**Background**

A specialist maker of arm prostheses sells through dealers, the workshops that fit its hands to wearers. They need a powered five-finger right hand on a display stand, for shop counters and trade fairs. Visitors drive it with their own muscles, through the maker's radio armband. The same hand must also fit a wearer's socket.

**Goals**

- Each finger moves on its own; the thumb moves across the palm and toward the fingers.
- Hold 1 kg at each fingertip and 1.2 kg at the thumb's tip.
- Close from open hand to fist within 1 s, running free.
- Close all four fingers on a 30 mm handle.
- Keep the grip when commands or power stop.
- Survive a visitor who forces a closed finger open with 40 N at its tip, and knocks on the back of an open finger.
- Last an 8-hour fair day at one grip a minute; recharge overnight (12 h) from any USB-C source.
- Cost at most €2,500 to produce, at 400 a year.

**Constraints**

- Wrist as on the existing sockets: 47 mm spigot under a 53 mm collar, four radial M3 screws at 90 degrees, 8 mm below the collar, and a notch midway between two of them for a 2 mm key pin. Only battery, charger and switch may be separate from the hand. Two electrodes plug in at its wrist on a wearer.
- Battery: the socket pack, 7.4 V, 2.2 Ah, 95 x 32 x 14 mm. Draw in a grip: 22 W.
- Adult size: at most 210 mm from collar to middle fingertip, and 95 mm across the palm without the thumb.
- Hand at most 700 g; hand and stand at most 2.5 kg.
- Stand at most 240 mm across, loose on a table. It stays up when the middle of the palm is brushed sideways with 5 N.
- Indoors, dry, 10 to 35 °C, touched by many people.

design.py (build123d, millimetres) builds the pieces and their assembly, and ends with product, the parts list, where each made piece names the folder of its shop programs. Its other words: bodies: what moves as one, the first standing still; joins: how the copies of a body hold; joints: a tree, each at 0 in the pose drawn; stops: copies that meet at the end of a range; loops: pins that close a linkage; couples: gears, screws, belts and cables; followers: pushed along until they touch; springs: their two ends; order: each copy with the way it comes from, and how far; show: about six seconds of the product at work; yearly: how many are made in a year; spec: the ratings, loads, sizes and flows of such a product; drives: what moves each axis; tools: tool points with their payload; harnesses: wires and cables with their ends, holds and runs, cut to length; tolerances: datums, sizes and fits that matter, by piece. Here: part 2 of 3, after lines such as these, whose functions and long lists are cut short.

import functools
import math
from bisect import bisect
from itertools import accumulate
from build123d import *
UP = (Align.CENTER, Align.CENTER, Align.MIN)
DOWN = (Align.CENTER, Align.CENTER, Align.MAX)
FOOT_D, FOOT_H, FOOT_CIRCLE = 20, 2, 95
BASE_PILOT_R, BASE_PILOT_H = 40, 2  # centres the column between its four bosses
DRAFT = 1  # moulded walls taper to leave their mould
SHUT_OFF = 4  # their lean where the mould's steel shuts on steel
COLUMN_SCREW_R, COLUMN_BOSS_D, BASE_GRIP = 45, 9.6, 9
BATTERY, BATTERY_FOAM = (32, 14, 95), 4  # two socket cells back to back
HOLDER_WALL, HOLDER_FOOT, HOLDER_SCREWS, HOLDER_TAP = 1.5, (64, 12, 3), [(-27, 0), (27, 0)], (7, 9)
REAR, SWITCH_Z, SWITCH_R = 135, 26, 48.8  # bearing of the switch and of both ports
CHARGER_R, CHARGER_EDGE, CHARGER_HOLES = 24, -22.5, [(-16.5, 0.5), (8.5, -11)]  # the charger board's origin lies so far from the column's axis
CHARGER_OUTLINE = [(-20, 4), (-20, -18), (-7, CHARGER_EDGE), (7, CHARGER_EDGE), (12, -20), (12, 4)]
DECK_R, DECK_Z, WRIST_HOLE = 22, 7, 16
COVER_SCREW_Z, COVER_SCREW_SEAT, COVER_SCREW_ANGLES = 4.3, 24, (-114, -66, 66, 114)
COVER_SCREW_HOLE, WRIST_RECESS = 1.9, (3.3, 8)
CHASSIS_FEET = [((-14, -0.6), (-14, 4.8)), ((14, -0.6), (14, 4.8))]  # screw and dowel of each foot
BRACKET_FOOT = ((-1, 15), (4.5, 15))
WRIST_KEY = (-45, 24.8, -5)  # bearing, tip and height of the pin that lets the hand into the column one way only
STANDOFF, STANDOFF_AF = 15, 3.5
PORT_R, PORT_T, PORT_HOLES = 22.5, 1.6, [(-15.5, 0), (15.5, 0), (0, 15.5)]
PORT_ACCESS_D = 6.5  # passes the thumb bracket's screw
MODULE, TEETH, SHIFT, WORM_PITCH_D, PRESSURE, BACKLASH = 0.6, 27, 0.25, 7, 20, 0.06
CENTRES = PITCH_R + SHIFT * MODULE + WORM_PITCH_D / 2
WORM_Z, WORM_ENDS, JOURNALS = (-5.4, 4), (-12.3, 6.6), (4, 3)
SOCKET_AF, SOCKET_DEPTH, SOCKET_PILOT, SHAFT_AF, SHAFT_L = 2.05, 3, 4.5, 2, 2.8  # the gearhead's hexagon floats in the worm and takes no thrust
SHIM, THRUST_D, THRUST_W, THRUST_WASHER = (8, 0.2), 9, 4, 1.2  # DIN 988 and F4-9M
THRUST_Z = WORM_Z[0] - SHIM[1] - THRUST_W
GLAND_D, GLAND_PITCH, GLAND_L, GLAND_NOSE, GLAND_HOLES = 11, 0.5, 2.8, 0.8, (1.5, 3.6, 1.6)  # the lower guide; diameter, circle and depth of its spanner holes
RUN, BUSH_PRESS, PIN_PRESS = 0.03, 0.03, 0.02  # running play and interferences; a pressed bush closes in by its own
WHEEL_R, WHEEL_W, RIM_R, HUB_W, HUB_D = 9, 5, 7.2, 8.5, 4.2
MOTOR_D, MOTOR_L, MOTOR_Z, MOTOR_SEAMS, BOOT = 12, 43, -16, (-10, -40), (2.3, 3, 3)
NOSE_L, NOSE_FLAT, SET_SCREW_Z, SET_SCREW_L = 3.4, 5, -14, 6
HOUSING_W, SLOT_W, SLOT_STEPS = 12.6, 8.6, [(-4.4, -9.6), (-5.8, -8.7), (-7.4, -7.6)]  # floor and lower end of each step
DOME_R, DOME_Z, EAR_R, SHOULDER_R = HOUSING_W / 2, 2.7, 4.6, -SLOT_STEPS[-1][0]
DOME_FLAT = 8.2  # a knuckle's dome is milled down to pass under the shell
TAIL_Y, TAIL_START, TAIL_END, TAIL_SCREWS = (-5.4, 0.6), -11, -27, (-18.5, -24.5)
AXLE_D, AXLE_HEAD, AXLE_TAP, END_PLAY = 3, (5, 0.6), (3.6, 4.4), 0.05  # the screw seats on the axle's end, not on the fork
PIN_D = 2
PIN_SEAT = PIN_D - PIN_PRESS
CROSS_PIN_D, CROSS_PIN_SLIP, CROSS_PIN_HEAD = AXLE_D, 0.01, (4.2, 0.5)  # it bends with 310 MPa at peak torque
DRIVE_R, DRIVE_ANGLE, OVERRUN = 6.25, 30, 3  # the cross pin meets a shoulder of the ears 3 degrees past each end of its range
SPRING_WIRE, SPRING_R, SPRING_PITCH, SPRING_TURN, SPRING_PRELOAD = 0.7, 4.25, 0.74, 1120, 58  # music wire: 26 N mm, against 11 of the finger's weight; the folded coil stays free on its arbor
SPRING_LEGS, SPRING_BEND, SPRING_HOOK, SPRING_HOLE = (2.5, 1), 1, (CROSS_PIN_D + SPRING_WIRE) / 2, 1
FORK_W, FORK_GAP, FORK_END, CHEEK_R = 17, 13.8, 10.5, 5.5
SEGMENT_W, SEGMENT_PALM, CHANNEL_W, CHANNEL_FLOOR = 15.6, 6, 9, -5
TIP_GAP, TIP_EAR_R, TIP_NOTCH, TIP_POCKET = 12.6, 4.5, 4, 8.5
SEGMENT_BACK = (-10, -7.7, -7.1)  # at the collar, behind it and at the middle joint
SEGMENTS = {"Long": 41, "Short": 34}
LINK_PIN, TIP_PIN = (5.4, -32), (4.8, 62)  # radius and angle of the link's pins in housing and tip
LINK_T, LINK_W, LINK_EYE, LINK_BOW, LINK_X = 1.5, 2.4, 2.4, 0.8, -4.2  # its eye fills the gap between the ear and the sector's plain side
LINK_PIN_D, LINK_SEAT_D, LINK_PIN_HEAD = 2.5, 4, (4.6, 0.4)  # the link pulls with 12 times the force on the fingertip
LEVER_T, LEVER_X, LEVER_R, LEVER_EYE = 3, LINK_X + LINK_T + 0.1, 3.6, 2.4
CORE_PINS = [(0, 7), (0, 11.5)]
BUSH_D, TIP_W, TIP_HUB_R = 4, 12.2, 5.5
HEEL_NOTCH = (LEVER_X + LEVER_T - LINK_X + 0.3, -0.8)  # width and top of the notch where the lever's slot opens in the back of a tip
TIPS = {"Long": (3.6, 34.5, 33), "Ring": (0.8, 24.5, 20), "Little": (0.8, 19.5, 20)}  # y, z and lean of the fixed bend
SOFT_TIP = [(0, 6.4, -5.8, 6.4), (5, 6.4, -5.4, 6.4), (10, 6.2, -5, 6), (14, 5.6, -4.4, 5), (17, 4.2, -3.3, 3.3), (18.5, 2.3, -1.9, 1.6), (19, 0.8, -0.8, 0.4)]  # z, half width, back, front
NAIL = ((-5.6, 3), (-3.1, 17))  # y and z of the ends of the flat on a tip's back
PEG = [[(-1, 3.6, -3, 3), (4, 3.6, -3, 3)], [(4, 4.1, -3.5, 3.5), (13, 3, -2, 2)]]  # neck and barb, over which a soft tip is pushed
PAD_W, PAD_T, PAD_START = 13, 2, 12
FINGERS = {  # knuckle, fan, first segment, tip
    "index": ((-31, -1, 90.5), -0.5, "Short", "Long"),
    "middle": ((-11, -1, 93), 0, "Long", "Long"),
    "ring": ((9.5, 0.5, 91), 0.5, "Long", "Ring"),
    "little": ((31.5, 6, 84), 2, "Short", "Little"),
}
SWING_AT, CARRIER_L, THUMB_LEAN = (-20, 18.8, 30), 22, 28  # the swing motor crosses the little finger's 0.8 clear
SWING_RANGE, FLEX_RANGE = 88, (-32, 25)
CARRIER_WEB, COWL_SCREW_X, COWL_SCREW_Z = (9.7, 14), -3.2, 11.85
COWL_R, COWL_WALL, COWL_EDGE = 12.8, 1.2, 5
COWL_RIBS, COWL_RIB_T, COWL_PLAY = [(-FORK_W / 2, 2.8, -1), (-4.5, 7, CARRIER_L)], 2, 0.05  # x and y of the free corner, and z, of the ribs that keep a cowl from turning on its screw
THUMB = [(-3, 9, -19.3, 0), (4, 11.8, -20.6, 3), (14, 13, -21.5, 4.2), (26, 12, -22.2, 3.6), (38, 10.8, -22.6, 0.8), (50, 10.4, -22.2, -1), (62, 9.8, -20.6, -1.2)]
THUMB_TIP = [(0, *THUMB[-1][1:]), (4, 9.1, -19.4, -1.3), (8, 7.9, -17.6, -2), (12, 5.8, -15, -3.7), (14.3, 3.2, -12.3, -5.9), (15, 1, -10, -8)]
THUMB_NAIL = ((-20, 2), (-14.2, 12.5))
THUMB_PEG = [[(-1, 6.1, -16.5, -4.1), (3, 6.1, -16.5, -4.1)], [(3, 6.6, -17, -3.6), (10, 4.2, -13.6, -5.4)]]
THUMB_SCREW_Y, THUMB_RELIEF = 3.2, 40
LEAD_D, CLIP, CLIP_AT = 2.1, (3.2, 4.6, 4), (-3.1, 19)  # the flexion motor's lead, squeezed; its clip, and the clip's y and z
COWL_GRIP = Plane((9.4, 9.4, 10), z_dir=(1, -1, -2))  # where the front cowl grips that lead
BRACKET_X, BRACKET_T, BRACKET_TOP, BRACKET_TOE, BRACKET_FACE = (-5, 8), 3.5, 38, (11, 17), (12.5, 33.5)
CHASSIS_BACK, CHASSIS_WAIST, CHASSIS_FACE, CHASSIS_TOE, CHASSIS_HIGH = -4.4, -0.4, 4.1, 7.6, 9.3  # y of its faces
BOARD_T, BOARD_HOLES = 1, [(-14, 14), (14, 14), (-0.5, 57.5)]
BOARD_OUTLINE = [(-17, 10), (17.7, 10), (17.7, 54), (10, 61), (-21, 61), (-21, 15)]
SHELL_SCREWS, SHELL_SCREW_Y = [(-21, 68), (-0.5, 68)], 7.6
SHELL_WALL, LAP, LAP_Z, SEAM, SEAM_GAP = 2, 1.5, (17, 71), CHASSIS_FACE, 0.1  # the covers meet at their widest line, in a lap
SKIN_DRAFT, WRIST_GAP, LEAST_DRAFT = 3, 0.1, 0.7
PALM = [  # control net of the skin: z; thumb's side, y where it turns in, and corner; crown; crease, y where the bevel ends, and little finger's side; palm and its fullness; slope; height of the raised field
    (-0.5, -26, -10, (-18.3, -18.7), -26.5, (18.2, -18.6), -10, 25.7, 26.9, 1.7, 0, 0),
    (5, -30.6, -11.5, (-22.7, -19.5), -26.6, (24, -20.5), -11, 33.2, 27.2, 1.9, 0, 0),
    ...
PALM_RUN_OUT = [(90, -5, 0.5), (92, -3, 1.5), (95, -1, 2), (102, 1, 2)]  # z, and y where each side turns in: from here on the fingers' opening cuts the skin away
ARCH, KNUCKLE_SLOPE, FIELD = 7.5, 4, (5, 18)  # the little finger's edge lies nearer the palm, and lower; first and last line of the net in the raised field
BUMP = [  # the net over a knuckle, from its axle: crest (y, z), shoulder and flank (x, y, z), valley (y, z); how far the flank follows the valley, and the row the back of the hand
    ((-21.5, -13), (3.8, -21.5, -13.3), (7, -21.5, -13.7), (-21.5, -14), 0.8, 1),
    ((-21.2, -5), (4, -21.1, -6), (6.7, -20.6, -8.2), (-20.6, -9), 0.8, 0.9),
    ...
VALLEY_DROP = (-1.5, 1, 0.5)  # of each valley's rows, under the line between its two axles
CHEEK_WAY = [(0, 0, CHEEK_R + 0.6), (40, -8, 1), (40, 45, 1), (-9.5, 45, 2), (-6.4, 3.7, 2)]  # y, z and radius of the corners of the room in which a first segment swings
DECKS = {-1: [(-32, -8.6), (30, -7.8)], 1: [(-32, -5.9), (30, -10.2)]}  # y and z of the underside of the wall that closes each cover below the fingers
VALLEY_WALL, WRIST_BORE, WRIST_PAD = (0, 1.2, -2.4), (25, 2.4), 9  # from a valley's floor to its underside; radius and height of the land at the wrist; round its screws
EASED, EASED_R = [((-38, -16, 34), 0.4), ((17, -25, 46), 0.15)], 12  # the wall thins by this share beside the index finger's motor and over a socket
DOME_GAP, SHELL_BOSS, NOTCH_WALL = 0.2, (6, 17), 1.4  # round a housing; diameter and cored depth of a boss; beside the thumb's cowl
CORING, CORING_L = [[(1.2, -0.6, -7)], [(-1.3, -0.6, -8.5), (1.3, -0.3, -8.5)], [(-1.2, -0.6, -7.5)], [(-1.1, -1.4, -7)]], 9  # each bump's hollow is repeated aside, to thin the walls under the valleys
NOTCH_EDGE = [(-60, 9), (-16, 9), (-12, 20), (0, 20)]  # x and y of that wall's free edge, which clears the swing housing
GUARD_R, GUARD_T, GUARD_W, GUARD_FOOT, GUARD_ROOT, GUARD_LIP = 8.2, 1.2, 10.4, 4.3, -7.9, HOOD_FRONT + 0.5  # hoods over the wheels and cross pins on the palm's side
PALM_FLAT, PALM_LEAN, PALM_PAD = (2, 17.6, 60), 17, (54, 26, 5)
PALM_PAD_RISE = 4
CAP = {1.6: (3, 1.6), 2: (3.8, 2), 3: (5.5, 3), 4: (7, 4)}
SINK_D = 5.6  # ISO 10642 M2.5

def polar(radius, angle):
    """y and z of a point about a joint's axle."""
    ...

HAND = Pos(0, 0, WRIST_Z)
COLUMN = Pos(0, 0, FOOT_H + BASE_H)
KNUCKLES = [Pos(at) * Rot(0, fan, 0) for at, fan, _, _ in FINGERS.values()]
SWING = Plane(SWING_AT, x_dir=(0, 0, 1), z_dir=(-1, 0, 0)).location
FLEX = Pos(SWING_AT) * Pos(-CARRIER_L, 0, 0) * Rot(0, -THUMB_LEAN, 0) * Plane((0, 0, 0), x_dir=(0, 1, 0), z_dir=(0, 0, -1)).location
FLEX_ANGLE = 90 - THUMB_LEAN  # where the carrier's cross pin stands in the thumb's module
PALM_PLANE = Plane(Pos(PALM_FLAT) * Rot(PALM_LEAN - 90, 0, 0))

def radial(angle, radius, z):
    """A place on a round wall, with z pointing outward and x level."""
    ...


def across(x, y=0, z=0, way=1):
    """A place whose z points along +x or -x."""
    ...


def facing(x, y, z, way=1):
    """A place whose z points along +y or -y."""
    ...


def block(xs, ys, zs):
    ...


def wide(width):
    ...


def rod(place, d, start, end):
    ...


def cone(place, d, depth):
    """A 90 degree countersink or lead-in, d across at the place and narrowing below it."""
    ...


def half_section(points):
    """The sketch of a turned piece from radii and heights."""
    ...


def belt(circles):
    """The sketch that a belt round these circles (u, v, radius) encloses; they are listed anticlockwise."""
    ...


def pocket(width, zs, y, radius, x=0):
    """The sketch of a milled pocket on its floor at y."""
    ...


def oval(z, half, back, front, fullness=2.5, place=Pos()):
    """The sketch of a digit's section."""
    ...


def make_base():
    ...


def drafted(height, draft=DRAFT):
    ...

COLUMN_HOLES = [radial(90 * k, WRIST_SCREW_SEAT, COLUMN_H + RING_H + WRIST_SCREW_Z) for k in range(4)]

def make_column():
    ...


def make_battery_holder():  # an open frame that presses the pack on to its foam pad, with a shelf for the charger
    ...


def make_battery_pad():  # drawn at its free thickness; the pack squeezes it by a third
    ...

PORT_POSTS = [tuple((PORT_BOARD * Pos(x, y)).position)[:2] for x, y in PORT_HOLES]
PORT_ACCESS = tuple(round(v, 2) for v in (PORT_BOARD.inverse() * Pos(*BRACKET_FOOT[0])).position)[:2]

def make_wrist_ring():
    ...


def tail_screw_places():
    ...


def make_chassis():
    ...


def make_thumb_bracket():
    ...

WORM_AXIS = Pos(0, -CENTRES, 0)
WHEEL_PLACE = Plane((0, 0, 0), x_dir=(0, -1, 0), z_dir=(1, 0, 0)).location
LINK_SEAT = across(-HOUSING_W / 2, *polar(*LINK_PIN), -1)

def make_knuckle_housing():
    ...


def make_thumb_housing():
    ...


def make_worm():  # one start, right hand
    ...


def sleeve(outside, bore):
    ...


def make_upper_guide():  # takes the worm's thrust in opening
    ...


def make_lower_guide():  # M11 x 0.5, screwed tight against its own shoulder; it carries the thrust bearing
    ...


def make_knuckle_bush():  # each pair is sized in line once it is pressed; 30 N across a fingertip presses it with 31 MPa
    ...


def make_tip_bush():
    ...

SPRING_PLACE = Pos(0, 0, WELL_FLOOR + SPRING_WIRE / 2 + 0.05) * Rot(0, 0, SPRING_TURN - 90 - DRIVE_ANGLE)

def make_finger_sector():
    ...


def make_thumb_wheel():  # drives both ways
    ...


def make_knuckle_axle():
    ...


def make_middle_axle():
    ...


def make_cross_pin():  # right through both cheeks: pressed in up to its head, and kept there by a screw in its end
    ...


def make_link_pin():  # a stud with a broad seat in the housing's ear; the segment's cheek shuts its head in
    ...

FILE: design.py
def spring_path():
    coil = Edge.make_helix(SPRING_PITCH, SPRING_PITCH * SPRING_TURN / 360, SPRING_R, lefthand=True)
    bend = Edge.make_tangent_arc(coil @ 0, -(coil % 0), coil @ 0 + Vector(0, SPRING_BEND, -SPRING_BEND))
    outward = Vector((coil @ 1).X, (coil @ 1).Y).normalized()
    hook = Edge.make_tangent_arc(coil @ 1, coil % 1, coil @ 1 + (coil % 1 + outward) * SPRING_HOOK)
    return [Edge.make_line(bend @ 1 + (bend % 1) * SPRING_LEGS[0], bend @ 1), bend, coil, hook, Edge.make_line(hook @ 1, hook @ 1 + outward * SPRING_LEGS[1])]


def make_finger_spring():  # hooked in the sector and round the cross pin, which it holds against the driving end of the notch
    path = spring_path()
    with BuildPart() as spring:
        with BuildSketch(Plane(path[0] @ 0, z_dir=path[0] % 0)):
            Circle(SPRING_WIRE / 2)
        sweep(path=Wire(path))
    return spring.part


# ================================================================ fingers
def segment_back(length):
    """The bar from which a first segment is cut: round-backed, with a collar at the knuckle."""
    sections = [(-6, FORK_W, SEGMENT_BACK[0], 6.5), (FORK_END + 0.8, FORK_W, SEGMENT_BACK[0], 6.5), (FORK_END + 3.6, SEGMENT_W, SEGMENT_BACK[1], 5.8), (length + 5, SEGMENT_W, SEGMENT_BACK[2], 3.6)]
    with BuildPart() as bar:
        for z, width, back, corner in sections:
            with BuildSketch(Pos(0, back, z)) as section:
                Rectangle(width, SEGMENT_PALM - back, align=(Align.CENTER, Align.MIN))
                fillet(section.vertices().group_by(Axis.Y)[0], corner)
        loft(ruled=True)
    return bar.part


def segment(length):
    side = belt([(0, 0, CHEEK_R), (4.5, 7, 2), (4.5, length - 9, 2), (0, length, TIP_EAR_R), (-4.5, length - 2, 3.2), (SEGMENT_BACK[0], FORK_END, 1)])
    with BuildPart() as part:
        add(segment_back(length))
        extrude(Plane.YZ * side, FORK_W, both=True, mode=Mode.INTERSECT)
        extrude(pocket(FORK_GAP, (-12, FORK_END), -12, 3.2), 20, mode=Mode.SUBTRACT)
        extrude(pocket(CHANNEL_W, (0, length), CHANNEL_FLOOR, 2.2), 20, mode=Mode.SUBTRACT)
        extrude(pocket(TIP_GAP, (length - TIP_POCKET, length + 12), CHANNEL_FLOOR, 2.2), 20, mode=Mode.SUBTRACT)
        extrude(pocket(TIP_GAP, (length - TIP_NOTCH, length + 12), -12, 2.2), 20, mode=Mode.SUBTRACT)
        add([rod(across(0, 0, z), AXLE_D, -10, 10) for z in (0, length)], mode=Mode.SUBTRACT)
        add(rod(across(0, *polar(DRIVE_R, DRIVE_ANGLE)), CROSS_PIN_D, -10, 10), mode=Mode.SUBTRACT)
    return part.part


def make_long_segment():
    return segment(SEGMENTS["Long"])


def make_short_segment():
    return segment(SEGMENTS["Short"])


def grip_pad(length):
    """A ribbed cushion whose tongue lies in the segment's channel."""
    span = length - TIP_POCKET - 2 - PAD_START
    with BuildPart() as pad:
        with BuildSketch(Pos(0, -span / 2)):
            RectangleRounded(PAD_W, span, 3)
        extrude(amount=PAD_T)
        fillet(pad.edges().group_by(Axis.Z)[-1], 1.2)
        with BuildSketch(Pos(0, -span / 2)):
            RectangleRounded(CHANNEL_W - 0.2, span - 4, 1)
        extrude(amount=-0.6)
        add([rod(across(0, (k / 5 - 0.5) * span, PAD_T + 0.2), 1.2, -10, 10) for k in (-1, 0, 1)], mode=Mode.SUBTRACT)
    return pad.part


def make_long_pad():
    return grip_pad(SEGMENTS["Long"])


def make_short_pad():
    return grip_pad(SEGMENTS["Short"])


def link_span(length):
    """From the housing's pin to the tip's pin, with the finger open."""
    return Vector(0, *polar(*TIP_PIN)) + Vector(0, 0, length) - Vector(0, *polar(*LINK_PIN))


def link(length):
    eyes = [(0, 0), (link_span(length).length, 0)]
    with BuildPart() as part:
        with BuildSketch():
            with BuildLine(mode=Mode.PRIVATE):
                bow = SagittaArc(*eyes, LINK_BOW)
            SlotArc(bow, LINK_W)
            with Locations(*eyes):
                Circle(LINK_EYE)
                Circle((LINK_PIN_D + 0.05) / 2, mode=Mode.SUBTRACT)
        extrude(amount=LINK_T)
    return part.part


def make_long_link():
    return link(SEGMENTS["Long"])


def make_short_link():
    return link(SEGMENTS["Short"])


LEVER_PINS = [(polar(*TIP_PIN), LINK_PIN_D), *((pin, PIN_D) for pin in CORE_PINS)]


def make_tip_lever():
    with BuildPart() as lever:
        extrude(belt([(0, 0, LEVER_R), *((*pin, LEVER_EYE) for pin, _ in LEVER_PINS[::2])]), LEVER_T)
        Hole(BUSH_D / 2)
        for pin, d in LEVER_PINS:
            with Locations(pin):
                Hole((d - PIN_PRESS) / 2)
    return lever.part


def bend_place(size):
    y, z, lean = TIPS[size]
    return Pos(0, y, z) * Rot(-lean, 0, 0)


def peg(stages):
    """The barbed end of a core."""
    with BuildPart() as part:
        for rows in stages:
            loft([oval(*row) for row in rows])
    return part.part


def tip_core(size):
    y, z, lean = TIPS[size]
    bend = bend_place(size)
    sections = [oval(-6, 6.3, -5.6, 6.4, 3.5), oval(1, 6.4, -6.3, 7.2, 3.5), oval(z * 0.35 + 1, 6.6, -6.5, 7.3, 2.8),
                oval(0, 6.4, -6.1, 6.4, 2.6, Pos(0, y * 0.2, z * 0.7) * Rot(-lean * 0.3, 0, 0)), oval(*SOFT_TIP[0], place=bend)]
    with BuildPart() as core:
        loft(sections)
        add(bend * peg(PEG))
        with BuildSketch(Plane.YZ):  # round heel
            with Locations((0, -3)):
                Rectangle(24, 14)
            add(belt([(0, 0, TIP_HUB_R), (5, 4, 3), (-5, 4, 2.5)]), mode=Mode.SUBTRACT)
        extrude(amount=10, both=True, mode=Mode.SUBTRACT)
        for way in (1, -1):  # flats between the segment's ears
            add(rod(across(way * TIP_W / 2, way=way), 2 * TIP_HUB_R + 3, 0, 2), mode=Mode.SUBTRACT)
        slot = belt([(0, -8, LEVER_R + 0.2), (10, -8, 1), (7, 3, LEVER_EYE + 0.4), (*CORE_PINS[-1], LEVER_EYE + 0.2), (0, 0, LEVER_R + 0.25)])
        extrude(Plane.YZ.offset(LINK_X - 0.2) * slot, HEEL_NOTCH[0], dir=(1, 0, 0), mode=Mode.SUBTRACT)
        add(rod(across(0), BUSH_D + 0.1, -10, 10), mode=Mode.SUBTRACT)
        extrude(pocket(HEEL_NOTCH[0], (-8, HEEL_NOTCH[1]), 0, 0.8, LINK_X - 0.2 + HEEL_NOTCH[0] / 2), -8, mode=Mode.SUBTRACT)
        add([rod(across(0, *pin), PIN_SEAT, -10, 10) for pin in CORE_PINS], mode=Mode.SUBTRACT)  # reamed through core and lever together, on the bush
        add(rod(across(0, *polar(*TIP_PIN)), LINK_PIN_D + 0.5, -10, 10), mode=Mode.SUBTRACT)  # the link's pin sits in the lever alone
        add([rod(across(way * 5, *pin, way), 3, 0, 4) for pin in CORE_PINS for way in (1, -1)], mode=Mode.SUBTRACT)
    return core.part


def make_long_core():
    return tip_core("Long")


def make_ring_core():
    return tip_core("Ring")


def make_little_core():
    return tip_core("Little")


def cap(rows, nail):
    low, high = (Vector(0, *end) for end in nail)
    with BuildPart() as skin:
        loft([oval(*row) for row in rows])
        split(bisect_by=Plane(low, x_dir=(1, 0, 0), z_dir=(high - low).cross(Vector(1, 0, 0))))
    return skin.part


def soft_cap(rows, nail, stages):
    """Moulded by itself, pushed over the barb, and bedded in room-temperature silicone."""
    with BuildPart() as tip:
        add(cap(rows, nail))
        add(peg(stages), mode=Mode.SUBTRACT)
    return tip.part


def make_soft_tip():
    return soft_cap(SOFT_TIP, NAIL, PEG)


# ================================================================ thumb
def make_thumb_carrier():  # two forks at right angles
    with BuildPart() as carrier:
        with BuildSketch(Plane.YZ):
            add(belt([(0, 0, CHEEK_R), (7, 7, 2), (7, 40, 2), (-7, 40, 2), (-7, 10, 2)]))
            Rectangle(FORK_W, 80, mode=Mode.INTERSECT)
        extrude(amount=FORK_W / 2, both=True)
        extrude(Plane.XZ * belt([(0, CARRIER_L, CHEEK_R), (-7, 14, 2), (-7, -20, 2), (7, -20, 2), (7, 14, 2)]), FORK_W, both=True, mode=Mode.INTERSECT)
        extrude(pocket(FORK_GAP, (-12, CARRIER_WEB[0]), -12, 2.2), 24, mode=Mode.SUBTRACT)
        extrude(Rot(0, 0, 90) * pocket(FORK_GAP, (CARRIER_WEB[1], 40), -12, 2.2), 24, mode=Mode.SUBTRACT)
        for place, d in ((across(0), AXLE_D), (across(0, *polar(DRIVE_R, DRIVE_ANGLE)), CROSS_PIN_D), (facing(0, 0, CARRIER_L), AXLE_D), (facing(0, 0, CARRIER_L - DRIVE_R), CROSS_PIN_D), (facing(COWL_SCREW_X, 0, COWL_SCREW_Z), 2)):
            add(rod(place, d, -10, 10), mode=Mode.SUBTRACT)
    return carrier.part


def cowl_body(inset):
    """A barrel about the swing axis that runs into a barrel about the flexion axis."""
    r = COWL_R - inset
    with BuildPart() as body:
        add(block(wide(2 * r), wide(2 * r), (-r, CARRIER_L + r)))
        fillet(body.edges().filter_by(Axis.X).group_by(Axis.Z)[0] + body.edges().filter_by(Axis.Y).group_by(Axis.Z)[-1], r - 0.1)
        seam = [e for e in body.edges() if e.geom_type == GeomType.CIRCLE or e.length < 2 * r - 0.01 and e.length != 0]
        fillet([e for e in seam if abs(e.length - 2 * r) > 0.01], COWL_EDGE - inset)
    return body.part


def cowl(way):
    """The half on the palm's side (1) or the back's side (-1)."""
    seat, carrier = facing(COWL_SCREW_X, way * FORK_W / 2, COWL_SCREW_Z, way), make_thumb_carrier()
    with BuildPart() as half:
        add(cowl_body(0))
        add(cowl_body(COWL_WALL), mode=Mode.SUBTRACT)
        add(block(wide(40), sorted((way * 0.05, way * 20)), (-20, 50)), mode=Mode.INTERSECT)
        add(block(wide(40), wide(HOUSING_W + 1), (CARRIER_L - 6, 50)), mode=Mode.SUBTRACT)  # the thumb's housing swings here
        add(block(wide(HOUSING_W + 1), wide(40), (-20, GUARD_FOOT + GUARD_T + 1 if way > 0 else DOME_Z + DOME_R + 1.2)), mode=Mode.SUBTRACT)  # and the swing housing here
        add(block((0, COWL_R - COWL_WALL - 0.01), wide(40), (-20, -4)), mode=Mode.SUBTRACT)  # ways of the thumb's lead
        add(block((0, 20), (0, COWL_R - 2.4), (CARRIER_L - 3, 50)), mode=Mode.SUBTRACT)
        if way > 0:
            rib = rod(COWL_GRIP.location, 7, -1, 1) & cowl_body(COWL_WALL / 2)
            add(rib - block(wide(FORK_W + 0.3), (-20, FORK_W / 2 + 0.15), (0, 20)) - rod(COWL_GRIP.location, LEAD_D, -2, 2) - block((0, COWL_GRIP.origin.X + 0.8), (0, COWL_GRIP.origin.Y), (0, 20)))
        for x, y, z in COWL_RIBS:  # they bear on the carrier's two forks, either side of the screw
            rib = block((-COWL_R, x), sorted((way * y, way * COWL_R)), (z - COWL_RIB_T / 2, z + COWL_RIB_T / 2)) - carrier
            add(Pos(-COWL_PLAY, 0, 0) * rib & cowl_body(COWL_WALL / 2))
        add(rod(seat, 4.6, 0, COWL_R - FORK_W / 2 - 0.5))
        add([rod(seat, 2.2, 0, 6), cone(facing(COWL_SCREW_X, way * COWL_R, COWL_SCREW_Z, way), 4.5, 1.5)], mode=Mode.SUBTRACT)
    return half.part


def make_front_cowl():
    return cowl(1)


def make_rear_cowl():
    return cowl(-1)


THUMB_END = Pos(0, 0, THUMB[-1][0])


def make_thumb_shell():
    """Its z runs out along the thumb from the flexion axle."""
    motor_end = MOTOR_L - MOTOR_Z
    with BuildPart() as shell:
        loft([oval(*row, fullness=3 if row[0] < 30 else 2.5) for row in THUMB])
        add(THUMB_END * peg(THUMB_PEG))
        swept = belt([(0, 0, COWL_R + 0.5), (*polar(CARRIER_L, 180 - FLEX_ANGLE - THUMB_RELIEF), COWL_R + 0.5)])  # room for cowl and palm as the thumb bends
        extrude(Plane.YZ * swept, 20, both=True, mode=Mode.SUBTRACT)
        add(rod(WORM_AXIS, HOUSING_W + 0.5, -10, motor_end + 0.5), mode=Mode.SUBTRACT)
        add(block(wide(HOUSING_W + 0.4), (-CENTRES, TAIL_Y[1]), (-10, 0.3 - TAIL_END)), mode=Mode.SUBTRACT)
        way = lambda z, x, y: Pos(0, 0, z) * belt([(-3, -CENTRES, 3), (-3, y, 1.5), (x, y, 1.5), (x, -CENTRES - 1, 1.5)])
        loft([way(8, -10.2, -3.5), way(16, -10, -5), way(36, -7.8, -8.5), way(motor_end + 0.5, -7.3, -10)], ruled=True, mode=Mode.SUBTRACT)  # the way of the lead and its boot
        add(WORM_AXIS * block((-MOTOR_D / 2 - BOOT[0] - 0.3, 0), wide(BOOT[1] + 0.6), (-10, 9)), mode=Mode.SUBTRACT)
        add(block((-HOUSING_W / 2 - CLIP[0] - 0.2, 0), (-7, CLIP_AT[0] + CLIP[1] / 2 + 0.2), (0, 0.3 - TAIL_END)), mode=Mode.SUBTRACT)  # shuts the clip in
        for z in TAIL_SCREWS:
            seat = facing(0, THUMB_SCREW_Y, -z)
            add([rod(seat, 2.8, -4, 0), cone(seat, SINK_D, 2), rod(seat, SINK_D, 0, 3)], mode=Mode.SUBTRACT)
    return shell.part


def make_lead_clip():  # a saddle over the lead, on the side of the thumb's housing
    with BuildPart() as clip:
        with BuildSketch() as section:
            Rectangle(*CLIP[:2], align=(Align.MAX, Align.CENTER))
            fillet(section.vertices().group_by(Axis.X)[0], 1)
            SlotOverall(2 * LEAD_D + 0.2, LEAD_D, mode=Mode.SUBTRACT)
        extrude(amount=CLIP[2] / 2, both=True)
    return clip.part


def make_thumb_tip():
    return soft_cap(THUMB_TIP, THUMB_NAIL, THUMB_PEG)


# ================================================================ covers
AXLES = [k.position for k in KNUCKLES]
VALLEYS = [(a + b) / 2 - Vector(0, 0, drop) for a, b, drop in zip(AXLES, AXLES[1:], VALLEY_DROP)]


def faired(poles, t=0):
    """The point at t of the fair curve that four control points guide."""
    a, b, c, d = poles
    return (a * (1 - t) ** 3 + b * (4 - 6 * t * t + 3 * t ** 3) + c * (1 + 3 * t * (1 + t - t * t)) + d * t ** 3) / 6


def knuckle_poles(bump, panel):
    """A row of the net across the four bumps and their three valleys; panel is the arc of the back there."""
    crest, shoulder, flank, valley, follow, flush = bump

    def pole(origin, x, y, z):
        back = panel.arc_center.Y - math.sqrt(panel.radius ** 2 - (origin.X + x - panel.arc_center.X) ** 2)
        return origin + Vector(x, y + flush * (back - origin.Y - crest[0]), z)

    poles = []
    for axle, left, right in zip(AXLES, [AXLES[0], *VALLEYS], [*VALLEYS, AXLES[-1]]):
        toward = lambda other, share: axle + Vector(0, (other - axle).Y, (other - axle).Z) * share
        side = lambda other, way: [pole(toward(other, share), way * x, y, z) for (x, y, z), share in ((shoulder, follow * flush / 2), (flank, follow))]
        poles += [*side(left, -1)[::-1], pole(axle, 0, *crest), *side(right, 1), pole(right, 0, *valley)]
    return poles[:-1]


def palm_poles(row, bump=None):
    """A row of the net, from the middle of the palm round the thumb's side, over the back and round to the palm again."""
    z, x0, turn0, corner, crown, crease, turn1, x1, front, fullness, slope, rise = row
    at = lambda x, y: Vector(x, y, z - slope * x * math.tan(math.radians(KNUCKLE_SLOPE)))
    left, right = ([at(x + way * drafted(abs(f) * (SEAM - turn), SKIN_DRAFT), SEAM + f * (SEAM - turn)) for f in (0.25, 0, -0.25, -1)] for x, turn, way in ((x0, turn0, 1), (x1, turn1, -1)))
    panel = Edge.make_three_point_arc(at(*corner), at(0, crown), at(*crease))
    rounded = lambda n: min(1, 0.6 * min(n - FIELD[0], FIELD[1] - n) + (z - PALM[5][0]) / 10)  # the field's lower corners
    back = [panel @ (n / 20) - Vector(0, rise * rounded(n) * (FIELD[0] <= n <= FIELD[1])) for n in range(21)]
    back = [back[0] * 0.6 + left[-1] * 0.4, *back, back[-1] * 0.7 + right[-1] * 0.3]
    if bump:
        first, *middle, last = knuckle_poles(bump, panel)
        back = [first + (back[0] - first) * bump[-1] ** 2, *middle, last + (back[-1] - last) * bump[-1] ** 2]
    palm = []
    for angle in range(30, 151, 20):
        c, s = math.cos(math.radians(angle)), math.sin(math.radians(angle))
        r = (abs(c) ** fullness + s ** fullness) ** (-1 / fullness)
        palm.append(at((x0 + x1) / 2 + (x1 - x0 + 2) / 2 * r * c, SEAM + (front - SEAM + slope * ARCH * max(c, 0) ** 2) * r * s))
    return [*palm[3:], *left, *back, *right[::-1], *palm[:3]]


def skin_points(net, count):
    """Points round the skin at even steps up the hand."""
    rows = [[faired([row[(n + k) % len(row)] for k in range(-1, 3)]) for n in range(len(row))] for row in net]
    rows, spans = [[a * 2 - b for a, b in zip(*rows[:2])], *rows, [b * 2 - a for a, b in zip(*rows[-2:])]], len(rows) - 1
    section = lambda t: [faired(poles, t % 1) for poles in zip(*rows[int(t):int(t) + 4])]
    fine = [section(k / 8) for k in range(8 * spans)] + [rows[-2]]
    run = [0, *accumulate(sum((q - p).length for p, q in zip(a, b)) for a, b in zip(fine, fine[1:]))]
    steps = [(bisect(run, run[-1] * k / count) - 1, run[-1] * k / count) for k in range(count)]
    return [section((i + (s - run[i]) / (run[i + 1] - run[i])) / 8) for i, s in steps] + fine[-1:]


def outer_sections():
    _, x0, _, corner, crown, crease, _, x1, front, fullness, *_ = PALM[-1]
    rows = PALM + [(z, x0, turn0, corner, crown, crease, turn1, *PALM[-1][7:]) for z, turn0, turn1 in PALM_RUN_OUT]
    end = (rows[-1][0] + 10, x0, 2, (corner[0], 0), -1, (crease[0], 1), 2, x1, front, fullness, 0, 0)
    return skin_points([palm_poles(row, bump) for row, bump in zip(rows, [None] * (len(rows) - len(BUMP)) + BUMP)] + [palm_poles(end)], 64)


def inner_sections(wall):
    rows = skin_points([palm_poles((*row[:-1], 0)) for row in PALM], 24)
    for k, row in enumerate(rows):
        up, inside = (row[len(row) // 5] - row[0]).cross(row[len(row) // 2] - row[0]).normalized(), []
        for n, point in enumerate(row):
            inward = up.cross((row[(n + 1) % len(row)] - point).normalized() + (point - row[n - 1]).normalized()).normalized()
            climb = rows[min(k + 1, len(rows) - 1)][n] - rows[max(k - 1, 0)][n]
            share = 1 - sum(less * math.exp(-((point - Vector(at)).length / EASED_R) ** 2) for at, less in EASED)
            inside.append(point + inward * wall * share * math.hypot(1, climb.dot(inward) / climb.dot(up)))
        yield inside


@functools.cache
def palm_body(wall):
    """The hand's skin, in which back, raised field, bumps and valleys are one fair surface, or what lies a wall's thickness inside it."""
    with BuildPart() as body:
        add(Solid.make_loft([Wire([Edge.make_spline(points, periodic=True, parameters=list(range(len(points) + 1)))]) for points in (inner_sections(wall) if wall else outer_sections())]))
        extrude(Face.make_rect(140, 140, PALM_PLANE.offset(-wall)), 20, mode=Mode.SUBTRACT)
    return body.part


def along_knuckles(sketch):
    """A side view carried across the hand, from axle to axle."""
    half = FORK_W / 2 + 0.4
    with BuildPart() as part:
        loft([Pos(at) * (Plane.YZ.offset(x) * sketch) for n, at in enumerate(AXLES) for x in (-half - 40 * (n == 0), half + 40 * (n == 3))], ruled=True)
    return part.part


def finger_opening():
    return along_knuckles(belt(CHEEK_WAY))


def wrist_bore(way):
    """It leaves a land where a cover's flared wall ends on the ring."""
    r, height = WRIST_BORE
    with BuildPart() as bore:
        extrude(Pos(0, 0, height) * belt([(0, 0, r), (0, -10 * way, r + drafted(10, SHUT_OFF))]), 30, dir=(0, 0, -1))
    return bore.part


def palm_room(way):
    """The hollow of the palm cover (1) or of the back shell (-1)."""
    deck = DECKS[way]
    with BuildPart() as room:
        add(palm_body(SHELL_WALL))
        add(along_knuckles(Face(Wire.make_polygon([*deck, (deck[-1][0], 30), (deck[0][0], 30)]))), mode=Mode.SUBTRACT)
        if way < 0:
            add(Pos(VALLEY_WALL) * palm_body(0), mode=Mode.INTERSECT)
        add(wrist_bore(way))
        add(wrist_pads(way), mode=Mode.SUBTRACT)
    return room.part


def wrist_end():
    """What is cut off the skin at the wrist: each cover's end leans back from the seam."""
    ends = [(SEAM + way * 60, WRIST_GAP + drafted(60, LEAST_DRAFT)) for way in (1, -1)]
    with BuildPart() as end:
        with BuildSketch(Plane.YZ):
            Polygon(ends[0], (SEAM - SEAM_GAP / 2, WRIST_GAP), ends[1], (ends[1][0], -40), (ends[0][0], -40), align=None)
        extrude(amount=80, both=True)
    return end.part


def past_seam(way):
    """All that lies on the palm's side (1) of the back shell's rim, or on the back's side (-1) of the palm cover's."""
    return block(wide(160), (SEAM - SEAM_GAP, 70) if way > 0 else (-70, SEAM), (-40, 140))


def tapered(place, d, length, draft=DRAFT):
    """A boss or core pin, d across at the place; it widens along z."""
    return Solid.make_cone(d / 2, d / 2 + drafted(length, draft), length, Plane(place))


def dome_sketch(gap, length, side=-1):
    """A knuckle's housing seen from the back, with a gap round it; side 0 gives one half."""
    r = DOME_R + gap
    with BuildSketch() as outline:
        with Locations((0, DOME_Z)):
            Circle(r)
            Rectangle(2 * r, length + gap, align=(Align.CENTER, Align.MAX))
        with Locations((side * 10, DOME_FLAT + gap)):
            Rectangle(20, 40, align=(Align.MIN, Align.MAX), mode=Mode.INTERSECT)
    return Plane.XZ.offset(CENTRES) * outline.sketch


def dome_pocket(length):
    """The hollow of a bump, open toward the palm."""
    with BuildPart() as hollow:
        revolve(dome_sketch(DOME_GAP, length, 0), Axis((0, -CENTRES, 0), (0, 0, -1)), 180)
        loft([dome_sketch(DOME_GAP, length), Pos(0, 20) * dome_sketch(DOME_GAP + drafted(20), length)], ruled=True)
    return hollow.part


def dome_pockets():
    bump, coring = dome_pocket(DOME_Z - MOTOR_Z), dome_pocket(CORING_L)
    return [k * bump for k in KNUCKLES] + [k * Pos(aside) * coring for k, sides in zip(KNUCKLES, CORING) for aside in sides]


def wrist_pads(way):
    """Two pads of a cover that lie on the wrist ring's collar."""
    collar = rod(Pos(), 2 * DECK_R + 0.04, -5, 15)
    return [tapered(facing((seat * Pos(0, 0, 1.5)).position.X, way * DECK_R / 2, COVER_SCREW_Z - 1, way), WRIST_PAD, DECK_R) - collar - wrist_end() for seat in cover_seats(way)]


def cover_seats(way):
    return [radial(angle, COVER_SCREW_SEAT, COVER_SCREW_Z) for angle in COVER_SCREW_ANGLES if angle * way > 0]


def wrist_recesses(way):  # cones that open along their screws and along the mould's pull
    r, depth = WRIST_RECESS[0] / 2, WRIST_RECESS[1]
    asides = [(seat, depth * seat.position.X / seat.position.Y / 2) for seat in cover_seats(way)]
    return [seat * Solid.make_loft([Wire.make_circle(r), Pos(aside, 0, depth) * Wire.make_circle(r + abs(aside) + drafted(depth))], True) for seat, aside in asides]


def wrist_screw_holes(way):
    return [rod(seat, COVER_SCREW_HOLE, -3, 1) for seat in cover_seats(way)]

def thumb_notch(wall=0):
    """The notch in which the thumb's cowl swings; with a wall, that wall's inner side."""
    x, _, z = SWING_AT
    halves = [(y, COWL_R + 0.4 + (wall + drafted(y - NOTCH_EDGE[-1][1], 2 * DRAFT) + 0.2 if wall else drafted(y - SEAM))) for y in (0, 40)]
    with BuildPart() as notch:
        loft([pocket(60, (z - half, z + half), y, COWL_EDGE + half - COWL_R, x + half - 30) for y, half in halves], ruled=True)
    return notch.part


def notch_wall():
    with BuildPart() as wall:
        with BuildSketch():
            Polygon(*NOTCH_EDGE, (NOTCH_EDGE[-1][0], 35), (NOTCH_EDGE[0][0], 35), align=None)
        extrude(amount=60)
        add(thumb_notch(NOTCH_WALL), mode=Mode.INTERSECT)
    return wall.part


def thumb_hollow(wall):
    """The dish in the palm's edge into which the thumb closes."""
    place, room = FLEX * Rot(FLEX_RANGE[1], 0, 0) * Rot(0, 180, 0), 0.5 + wall
    with BuildPart() as hollow:
        loft([oval(z, half + room, back - room, front + room, 3, place) for z, half, back, front in THUMB[1:-1]])
    return hollow.part


def lap(play):
    """The palm cover's lip, or with play its rebate in the back shell; there is none beside the thumb's cowl."""
    depth = SEAM - LAP - 2 * play, SEAM + 1
    stretches = [block((0, 60), depth, (LAP_Z[0] - 3 * play, LAP_Z[1] + 3 * play)), block((-60, 0), depth, (SWING_AT[2] + COWL_R + 3 - 3 * play, LAP_Z[1] + 3 * play))]
    return [palm_body((SHELL_WALL + SEAM_GAP) / 2 - play) & stretch for stretch in stretches]


def back_room():
    """What the back shell's core forms: its hollow, less the bosses, and the seats of the M2 inserts."""
    (d, depth), bosses = SHELL_BOSS, [facing(x, CHASSIS_BACK, z, -1) for x, z in SHELL_SCREWS]
    with BuildPart() as room:
        add(palm_room(-1))
        add([tapered(place, d, 30, LEAST_DRAFT) for place in bosses], mode=Mode.SUBTRACT)
        add([rod(place, 3, -1, 4.5) + tapered(place * Pos(0, 0, 4.5), 3, depth - 4.5, -DRAFT) for place in bosses])
        add(dome_pockets())
        add(lap(SEAM_GAP))
    return room.part


def make_back_shell():
    with BuildPart() as shell:
        add(palm_body(0))
        for tool in (past_seam(1), wrist_end(), finger_opening(), back_room(), wrist_recesses(-1), wrist_screw_holes(-1)):
            add(tool, mode=Mode.SUBTRACT)
    return shell.part


def guard_width():
    """A hood's sides, which lean in toward its crown."""
    crown = GUARD_R + GUARD_T
    with BuildPart() as wedge:
        with BuildSketch(), Locations((0, crown + 1)):
            Trapezoid(GUARD_W + 2 * drafted(29, SHUT_OFF), 30, 90 - SHUT_OFF, align=(Align.CENTER, Align.MAX))
        extrude(amount=20, both=True)
    return wedge.part


def guard_hollow(foot):
    """The room under a hood, for the wheel, the cross pin and the housing down to z = foot."""
    with BuildPart() as hollow:
        with BuildSketch(Plane.YZ):
            Circle(GUARD_R)
            Polygon((-25, foot - 2), (GUARD_FOOT, foot), (GUARD_FOOT, 0), (GUARD_LIP, 0), (GUARD_LIP, 15), (-25, 15), align=None)
        extrude(amount=HOUSING_W, both=True)
        with BuildSketch(), Locations((0, GUARD_R + 1)):
            Trapezoid(HOUSING_W + 0.5 + 2 * drafted(32), 32, 90 - DRAFT, align=(Align.CENTER, Align.MAX))
        extrude(amount=30, both=True, mode=Mode.INTERSECT)
    return hollow.part


def finger_guard():
    """A finger's hood before it is hollowed, with a notch for the link."""
    r = GUARD_R + GUARD_T
    with BuildPart() as guard:
        with BuildSketch(Plane.YZ):
            add(belt([(0, 0, r), (-10, 0, r + drafted(10, SHUT_OFF))]))
            with Locations((0, GUARD_ROOT)):
                Rectangle(GUARD_FOOT + 2, 2, align=Align.MIN)
                Rectangle(20, 20, align=(Align.CENTER, Align.MIN), mode=Mode.INTERSECT)
        extrude(amount=GUARD_W, both=True)
        add(guard_width(), mode=Mode.INTERSECT)
        with BuildSketch(Plane.XZ.offset(-r - 1)), Locations((0.8 - WHEEL_W / 2, 1.8)):
            Rectangle(20, 20, align=(Align.MAX, Align.MIN))
        extrude(amount=35, taper=SHUT_OFF, mode=Mode.SUBTRACT)
    return guard.part


def swing_guard():
    """The swing drive's hood before it is hollowed, with a foot that runs to the notch's wall."""
    foot, top = -COWL_R - 1.6, 4.5
    with BuildPart() as guard:
        with BuildSketch(Plane.YZ):
            Circle(GUARD_R + GUARD_T)
            with Locations((GUARD_FOOT + GUARD_T, 0)):
                Rectangle(30, 40, align=(Align.MAX, Align.CENTER))
            Polygon((-12, foot), (10, foot), (10, top), (-12, top + drafted(22, SHUT_OFF)), align=None, mode=Mode.INTERSECT)
        extrude(amount=GUARD_W, both=True)
        add(guard_width(), mode=Mode.INTERSECT)
    return guard.part


def guards():
    """Each hood on the palm's side, and the room under it."""
    finger, swing = (finger_guard(), guard_hollow(TAIL_START + 1.5)), (swing_guard(), guard_hollow(-COWL_R - 4))
    return [[place * solid for solid in pair] for place, pair in [*((k, finger) for k in KNUCKLES), (SWING, swing)]]


def cover_room():
    """What the palm cover's core forms."""
    with BuildPart() as room:
        add(palm_room(1))
        for tool in ([tapered(facing(x, CHASSIS_FACE, z), 7, 30) for x, z in SHELL_SCREWS], notch_wall(), thumb_hollow(NOTCH_WALL)):
            add(tool, mode=Mode.SUBTRACT)
    return room.part


def cover_outside():
    """The palm cover before it is hollowed."""
    seats = [facing(x, SHELL_SCREW_Y, z) for x, z in SHELL_SCREWS]
    with BuildPart() as outside:
        add(palm_body(0) - past_seam(-1))
        add(lap(0))
        for tool in (wrist_end(), wrist_recesses(1), finger_opening(), thumb_notch(), thumb_hollow(0), [rod(seat, 2.4, -6, 0) + tapered(seat, 4.3, 20) for seat in seats]):
            add(tool, mode=Mode.SUBTRACT)
        add([guard for guard, _ in guards()])
    return outside.part


def make_palm_cover():
    with BuildPart() as cover:
        add(cover_outside())
        for tool in (cover_room(), [hollow for _, hollow in guards()], wrist_screw_holes(1)):
            add(tool, mode=Mode.SUBTRACT)
    return cover.part


PALM_PAD_PLACE = PALM_PLANE.location * Pos(0, -PALM_PAD_RISE)


def make_palm_pad():
    width, height, thick = PALM_PAD
    with BuildPart() as pad:
        with BuildSketch():
            RectangleRounded(width, height, 7)
        extrude(amount=thick)
        fillet(pad.edges().group_by(Axis.Z)[-1], 1.4)
        add([rod(across(0, 4 * k, thick + 0.2), 1.4, -width, width) for k in range(3)], mode=Mode.SUBTRACT)
        with BuildSketch(), Locations(*((x - PALM_FLAT[0], PALM_FLAT[2] + PALM_PAD_RISE - z) for x, z in SHELL_SCREWS)):  # the shell screws pass here
            SlotOverall(6.4, 4.4, rotation=90)
        extrude(amount=thick, mode=Mode.SUBTRACT)
    return pad.part


# ================================================================ boards
CONTROL_BOARD = facing(0, CHASSIS_BACK - STANDOFF, 0, -1)
WRIST_NETS, SIGNAL_NETS = ["VBAT"] * 3 + ["GND"] * 3, ["USB_N", "USB_P", "GND", "EMG1", "EMG2", "GND", "PLUGGED", "LOGIC"]
CHARGE_NETS = ["PACK", "NTC", "TAP", "GND"]


def motor_nets(n):
    return [f"M{n}A", f"M{n}B", "+3V3", "GND", f"ENC{n}A", f"ENC{n}B"]


def bare_board(outline, holes, thickness):
    with BuildPart() as board:
        with BuildSketch():
            Polygon(*outline, align=None)
            with Locations(*holes):
                Circle(2.2 / 2, mode=Mode.SUBTRACT)
        extrude(amount=thickness)
    return board.part


def make_control_board():
    return bare_board(BOARD_OUTLINE, BOARD_HOLES, BOARD_T)


def make_charger_board():
    return bare_board(CHARGER_OUTLINE, CHARGER_HOLES, PORT_T)


def make_port_board():
    with BuildPart() as board:
        with BuildSketch():
            Circle(PORT_R)
            with Locations(*PORT_HOLES):
                Circle(2.2 / 2, mode=Mode.SUBTRACT)
            with Locations(PORT_ACCESS):
                Circle(PORT_ACCESS_D / 2, mode=Mode.SUBTRACT)
        extrude(amount=PORT_T)
    return board.part


# ================================================================ bought parts
def make_gearmotor():  # its plain nose pilots in the housing, and a set screw on the flat clocks and holds it
    with BuildPart() as case:
        Cylinder(MOTOR_D / 2, MOTOR_L, align=DOWN)
        for z in MOTOR_SEAMS:  # between gearhead, motor and encoder
            with Locations((0, 0, z)):
                Torus(MOTOR_D / 2, 0.2, mode=Mode.SUBTRACT)
        Cylinder((GLAND_D - 0.02) / 2, NOSE_L, align=UP)
        chamfer(case.edges().group_by(Axis.Z)[-1], 0.3)
        add(block(wide(MOTOR_D), (NOSE_FLAT, MOTOR_D), (0, NOSE_L)), mode=Mode.SUBTRACT)
        add(block((0, MOTOR_D / 2 + BOOT[0]), wide(BOOT[1]), (-MOTOR_L, BOOT[2] - MOTOR_L)))  # the lead is dressed out of either end of this boot
        Cylinder(3.04 / 2, NOSE_L, align=UP, mode=Mode.SUBTRACT)
    return case.part


def make_gearmotor_shaft():
    with BuildPart() as shaft:
        revolve(half_section([(0, 0), (1.5, 0), (1.5, NOSE_L + SHAFT_L - 0.7), (0.8, NOSE_L + SHAFT_L), (0, NOSE_L + SHAFT_L)]), Axis.Z)
        with BuildSketch(Plane.XY.offset(NOSE_L)):
            Circle(2)
            RegularPolygon(SHAFT_AF / 2, 6, major_radius=False, mode=Mode.SUBTRACT)
        extrude(amount=SHAFT_L, mode=Mode.SUBTRACT)
    return shaft.part


def make_thrust_bearing():  # housing washer and ball cage; it bears 640 N at rest
    return sleeve([(THRUST_D / 2, THRUST_W - THRUST_WASHER), (THRUST_D / 2, 0)], JOURNALS[0] + 0.2)


def make_thrust_race():  # its shaft washer
    return sleeve([(THRUST_D / 2 - 0.1, THRUST_W), (THRUST_D / 2 - 0.1, THRUST_W - THRUST_WASHER)], JOURNALS[0])


def make_worm_shim():  # picked to leave the worm 0.05 of end play
    return sleeve([(SHIM[0] / 2, WORM_Z[0]), (SHIM[0] / 2, WORM_Z[0] - SHIM[1])], JOURNALS[0])


def make_dowel(length, d=PIN_D):
    with BuildPart() as dowel:
        Cylinder(d / 2, length, align=UP)
        chamfer(dowel.edges().filter_by(GeomType.CIRCLE), 0.2)
    return dowel.part


def screw(d, length, head, key):
    """head: radii and heights from the shank to the top; key: its hexagon across flats, or 0 for a cross recess."""
    top = head[-1][1]
    with BuildPart() as part:
        revolve(half_section([(0, -length), (0.38 * d, -length), (d / 2, 0.12 * d - length), *head, (0, top)]), Axis.Z)
        with BuildSketch(Plane.XY.offset(top)):
            if key:
                RegularPolygon(key / 2, 6, major_radius=False)
            else:
                Rectangle(d, d / 4)
                Rectangle(d / 4, d)
        extrude(amount=-0.4 * d, mode=Mode.SUBTRACT)
    return part.part


def make_cap_screw(d, length):
    r, h = CAP[d][0] / 2, CAP[d][1]
    return screw(d, length, [(d / 2, 0), (r, 0), (r, 0.9 * h), (r - 0.08 * h, h)], {1.6: 1.5, 2: 1.5, 3: 2.5, 4: 3}[d])


def make_sunk_screw(d, length):
    return screw(d, length, [(d / 2, -0.62 * d), (1.12 * d, 0)], {2: 1.3, 2.5: 1.5}[d])


def make_set_screw():
    return screw(2.5, SET_SCREW_L, [(1.25, 0)], 1.3)


def make_pan_screw(length):
    return screw(2, length, [(1, 0), (2, 0), (2, 0.7), (1.7, 1.25), (1.2, 1.6)], 0)


def make_axle_screw():
    return screw(1.6, 3, [(0.8, 0), (2.25, 0), (2.25, 0.4), (2, 0.7)], 0)


def make_wrist_screw():
    return screw(3, 8, [(1.5, 0), (2.85, 0), (2.85, 0.25), (2.6, 0.66), (2, 1.25), (1.2, 1.65)], 2)


def make_insert(d, length):
    return sleeve([((d + 1) / 2, 0), ((d + 1) / 2, -length)], d)


def make_standoff():
    with BuildPart() as post:
        with BuildSketch():
            RegularPolygon(STANDOFF_AF / 2, 6, major_radius=False)
        extrude(amount=STANDOFF)
        Cylinder(1, 3, align=DOWN)
        with Locations((0, 0, STANDOFF)):
            Hole(1, 5)
    return post.part


def make_foot():
    with BuildPart() as foot:
        Cone(0.42 * FOOT_D, FOOT_D / 2, FOOT_H, align=DOWN)
    return foot.part


def make_battery():
    with BuildPart() as pack:
        with BuildSketch():
            RectangleRounded(*BATTERY[:2], 2)
        extrude(amount=BATTERY[2])
    return pack.part


def make_switch():
    with BuildPart() as switch:
        Box(19, 12.7, 11, align=DOWN)
        Box(21, 15, 2, align=UP)
        with BuildSketch(Plane.XZ):
            Polygon((-8.3, 2), (8.3, 2), (8.3, 5.1), (-8.3, 3.1), align=None)
        extrude(amount=5, both=True)
        with Locations((-3.5, 0, -11), (3.5, 0, -11)):
            Box(0.8, 4.8, 6.1, align=DOWN)
    return switch.part


# ================================================================ where the pieces stand
MODULES = [HAND * place for place in (*KNUCKLES, SWING, FLEX)]  # index, middle, ring, little, thumb swing, thumb flexion
FINGER_FRAMES, CARRIER, THUMB_FRAME = MODULES[:4], MODULES[4], MODULES[5] * Rot(0, 180, 0)
TURNED = [0] * 5 + [FLEX_ANGLE - DRIVE_ANGLE]  # how far each wheel stands from its open position
AXLE_WAYS = [1] * 4 + [-1] * 2  # the side of each axle's screw
LENGTHS = [SEGMENTS[size] for _, _, size, _ in FINGERS.values()]
TIP_SIZES = [size for _, _, _, size in FINGERS.values()]
TIP_FRAMES = [m * Pos(0, 0, length) for m, length in zip(FINGER_FRAMES, LENGTHS)]
WHEELS = [m * Rot(-turn, 0, 0) for m, turn in zip(MODULES, TURNED)]
WORMS = [m * WORM_AXIS * Rot(0, 0, -TEETH * turn) for m, turn in zip(MODULES, TURNED)]
MOTORS = [m * WORM_AXIS * Pos(0, 0, MOTOR_Z) for m in MODULES]
CROSS_PINS = [place * across(0, *polar(DRIVE_R, DRIVE_ANGLE), -1) for place in WHEELS]
EAR_BUSHES = [m * across(way * HOUSING_W / 2, way=-way) for m in MODULES for way in (-1, 1)]
LINKS = [m * Plane((LINK_X, *polar(*LINK_PIN)), x_dir=link_span(length), z_dir=(1, 0, 0)).location for m, length in zip(FINGER_FRAMES, LENGTHS)]
PADS = [m * facing(0, SEGMENT_PALM, PAD_START) for m in FINGER_FRAMES]
SOFT_TIPS = [t * bend_place(size) for t, size in zip(TIP_FRAMES, TIP_SIZES)]
FEET = [*CHASSIS_FEET, BRACKET_FOOT]
BASE_SCREWS = [Rot(0, 0, 90 * k) * Pos(COLUMN_SCREW_R, 0, 0) * COLUMN * Rot(180, 0, 0) for k in range(4)]
BOARD_POSTS = [HAND * facing(x, CHASSIS_BACK, z, -1) for x, z in BOARD_HOLES] + [HAND * Pos(*at) * Rot(180, 0, 0) for at in PORT_POSTS]
WRIST_SCREWS = [COLUMN * place for place in COLUMN_HOLES]
COVER_SCREWS = [HAND * radial(angle, COVER_SCREW_SEAT, COVER_SCREW_Z) for angle in COVER_SCREW_ANGLES]
SWITCH = COLUMN * radial(REAR, SWITCH_R, SWITCH_Z)
HOLDER = COLUMN * Pos(0, 0, BASE_PILOT_H)
PACK = HOLDER * Pos(0, 0, BATTERY_FOAM)

if __name__ == "__main__":
    foot, base_screw, base_insert, holder_insert, wrist_screw = make_foot(), make_cap_screw(4, 16), make_insert(4, 8), make_insert(2, 4), make_wrist_screw()
    knuckle_housing, thumb_housing, worm, upper_guide, lower_guide = make_knuckle_housing(), make_thumb_housing(), make_worm(), make_upper_guide(), make_lower_guide()
    gearmotor, gearmotor_shaft, set_screw, ear_bush = make_gearmotor(), make_gearmotor_shaft(), make_set_screw(), make_knuckle_bush()
    thrust_bearing, thrust_race, shim = make_thrust_bearing(), make_thrust_race(), make_worm_shim()
    sector, thumb_wheel, knuckle_axle, middle_axle, spring = make_finger_sector(), make_thumb_wheel(), make_knuckle_axle(), make_middle_axle(), make_finger_spring()
    long_segment, short_segment, long_link, short_link = make_long_segment(), make_short_segment(), make_long_link(), make_short_link()
    long_pad, short_pad, long_core, soft_tip, lever, bush = make_long_pad(), make_short_pad(), make_long_core(), make_soft_tip(), make_tip_lever(), make_tip_bush()
    cross_pin, link_pin, lever_pin, tip_pin, pan_screw, standoff = make_cross_pin(), make_link_pin(), make_dowel(10, LINK_PIN_D), make_dowel(10), make_pan_screw(4), make_standoff()
    holder_screw, frame_screw, tail_screw, cowl_screw = make_cap_screw(3, 8), make_cap_screw(3, 12), make_sunk_screw(2.5, 8), make_sunk_screw(2, 8)
    axle_screw, cover_screw, shell_screw, shell_insert = make_axle_screw(), make_cap_screw(1.6, 5), make_cap_screw(2, 16), make_insert(2, 4)
    assembly = Compound(children=[
        Pos(0, 0, FOOT_H) * make_base(),  # Base-1
        *[Rot(0, 0, 60 * k) * Pos(FOOT_CIRCLE, 0, FOOT_H) * foot for k in range(6)],  # Foot
        COLUMN * make_column(),  # Column-1
        *[place * base_insert for place in BASE_SCREWS],  # Column insert
        *[place * Pos(0, 0, BASE_GRIP) * base_screw for place in BASE_SCREWS],  # Column screw
        HOLDER * make_battery_pad(),  # Battery pad-1
        PACK * make_battery(),  # Battery-1
        HOLDER * make_battery_holder(),  # Battery holder-1
        *[HOLDER * Pos(*at, HOLDER_FOOT[2]) * holder_screw for at in HOLDER_SCREWS],  # Holder screw
        SWITCH * make_switch(),  # Power switch-1
        HAND * make_wrist_ring(),  # Wrist ring-1
        HAND * radial(*WRIST_KEY) * Rot(180, 0, 0) * make_dowel(6),  # Wrist key pin-1
        *[place * wrist_screw for place in WRIST_SCREWS],  # Wrist screw
        HAND * make_chassis(),  # Chassis-1
        HAND * make_thumb_bracket(),  # Thumb bracket-1
        *[HAND * Pos(*at) * Rot(180, 0, 0) * frame_screw for at, _ in FEET],  # Frame screw
        *[HAND * Pos(*at) * tip_pin for _, at in FEET],  # Frame dowel
        *[m * knuckle_housing for m in FINGER_FRAMES],  # Knuckle housing
        *[m * thumb_housing for m in MODULES[4:]],  # Thumb housing
        *[HAND * place * tail_screw for place in tail_screw_places()],  # Housing screw
        *[CARRIER * facing(0, TAIL_Y[1] + BRACKET_T, z) * tail_screw for z in TAIL_SCREWS],  # Housing screw
        *[MODULES[5] * facing(0, THUMB_SCREW_Y, z) * tail_screw for z in TAIL_SCREWS],  # Housing screw
        *[place * gearmotor for place in MOTORS],  # Gearmotor
        *[place * Pos(0, 0, MOTOR_Z) * gearmotor_shaft for place in WORMS],  # Gearmotor shaft
        *[place * worm for place in WORMS],  # Worm
        *[m * WORM_AXIS * upper_guide for m in MODULES],  # Upper thrust guide
        *[m * WORM_AXIS * lower_guide for m in MODULES],  # Lower thrust guide
        *[place * shim for place in WORMS],  # Worm shim
        *[m * WORM_AXIS * Pos(0, 0, THRUST_Z) * thrust_bearing for m in MODULES],  # Thrust bearing
        *[place * Pos(0, 0, THRUST_Z) * thrust_race for place in WORMS],  # Thrust race
        *[m * facing(0, NOSE_FLAT - CENTRES + SET_SCREW_L, SET_SCREW_Z) * set_screw for m in MODULES],  # Motor set screw
        *[place * ear_bush for place in EAR_BUSHES],  # Knuckle bush
        *[place * WHEEL_PLACE * sector for place in WHEELS[:4]],  # Finger sector
        *[place * WHEEL_PLACE * thumb_wheel for place in WHEELS[4:]],  # Thumb wheel
        *[place * cross_pin for place in CROSS_PINS],  # Cross pin
        *[m * across(0, way=way) * knuckle_axle for m, way in zip(MODULES, AXLE_WAYS)],  # Knuckle axle
        *[m * across(way * (FORK_W / 2 + END_PLAY), way=way) * axle_screw for m, way in zip(MODULES, AXLE_WAYS)],  # Axle screw
        *[m * WHEEL_PLACE * SPRING_PLACE * spring for m in FINGER_FRAMES],  # Finger spring
        *[m * long_segment for m in FINGER_FRAMES[1:3]],  # Long segment
        *[m * short_segment for m in FINGER_FRAMES[::3]],  # Short segment
        *[place * long_pad for place in PADS[1:3]],  # Long pad
        *[place * short_pad for place in PADS[::3]],  # Short pad
        *[place * long_link for place in LINKS[1:3]],  # Long link
        *[place * short_link for place in LINKS[::3]],  # Short link
        *[m * LINK_SEAT * Rot(180, 0, 0) * link_pin for m in FINGER_FRAMES],  # Link pin
        *[t * across(0) * middle_axle for t in TIP_FRAMES],  # Middle axle
        *[t * across(SEGMENT_W / 2 + END_PLAY) * axle_screw for t in TIP_FRAMES],  # Axle screw
        *[place * Pos(0, 0, FORK_W / 2 + END_PLAY) * axle_screw for place in CROSS_PINS],  # Axle screw
        *[t * across(0) * bush for t in TIP_FRAMES],  # Tip bush
        *[t * Plane.YZ.offset(LEVER_X).location * lever for t in TIP_FRAMES],  # Tip lever
        *[t * across(-5, *pin) * tip_pin for t in TIP_FRAMES for pin in CORE_PINS],  # Tip pin
        *[t * across(-5, *polar(*TIP_PIN)) * lever_pin for t in TIP_FRAMES],  # Lever pin
        *[t * long_core for t in TIP_FRAMES[:2]],  # Long core
        TIP_FRAMES[2] * make_ring_core(),  # Ring core-1
        TIP_FRAMES[3] * make_little_core(),  # Little core-1
        *[place * soft_tip for place in SOFT_TIPS],  # Soft tip
        CARRIER * make_thumb_carrier(),  # Thumb carrier-1
        CARRIER * make_front_cowl(),  # Front cowl-1
        CARRIER * make_rear_cowl(),  # Rear cowl-1
        *[CARRIER * facing(COWL_SCREW_X, way * COWL_R, COWL_SCREW_Z, way) * cowl_screw for way in (1, -1)],  # Cowl screw
        THUMB_FRAME * Pos(-HOUSING_W / 2, *CLIP_AT) * make_lead_clip(),  # Lead clip-1
        THUMB_FRAME * make_thumb_shell(),  # Thumb shell-1
        THUMB_FRAME * THUMB_END * make_thumb_tip(),  # Thumb tip-1
        HAND * CONTROL_BOARD * make_control_board(),  # Control board-1
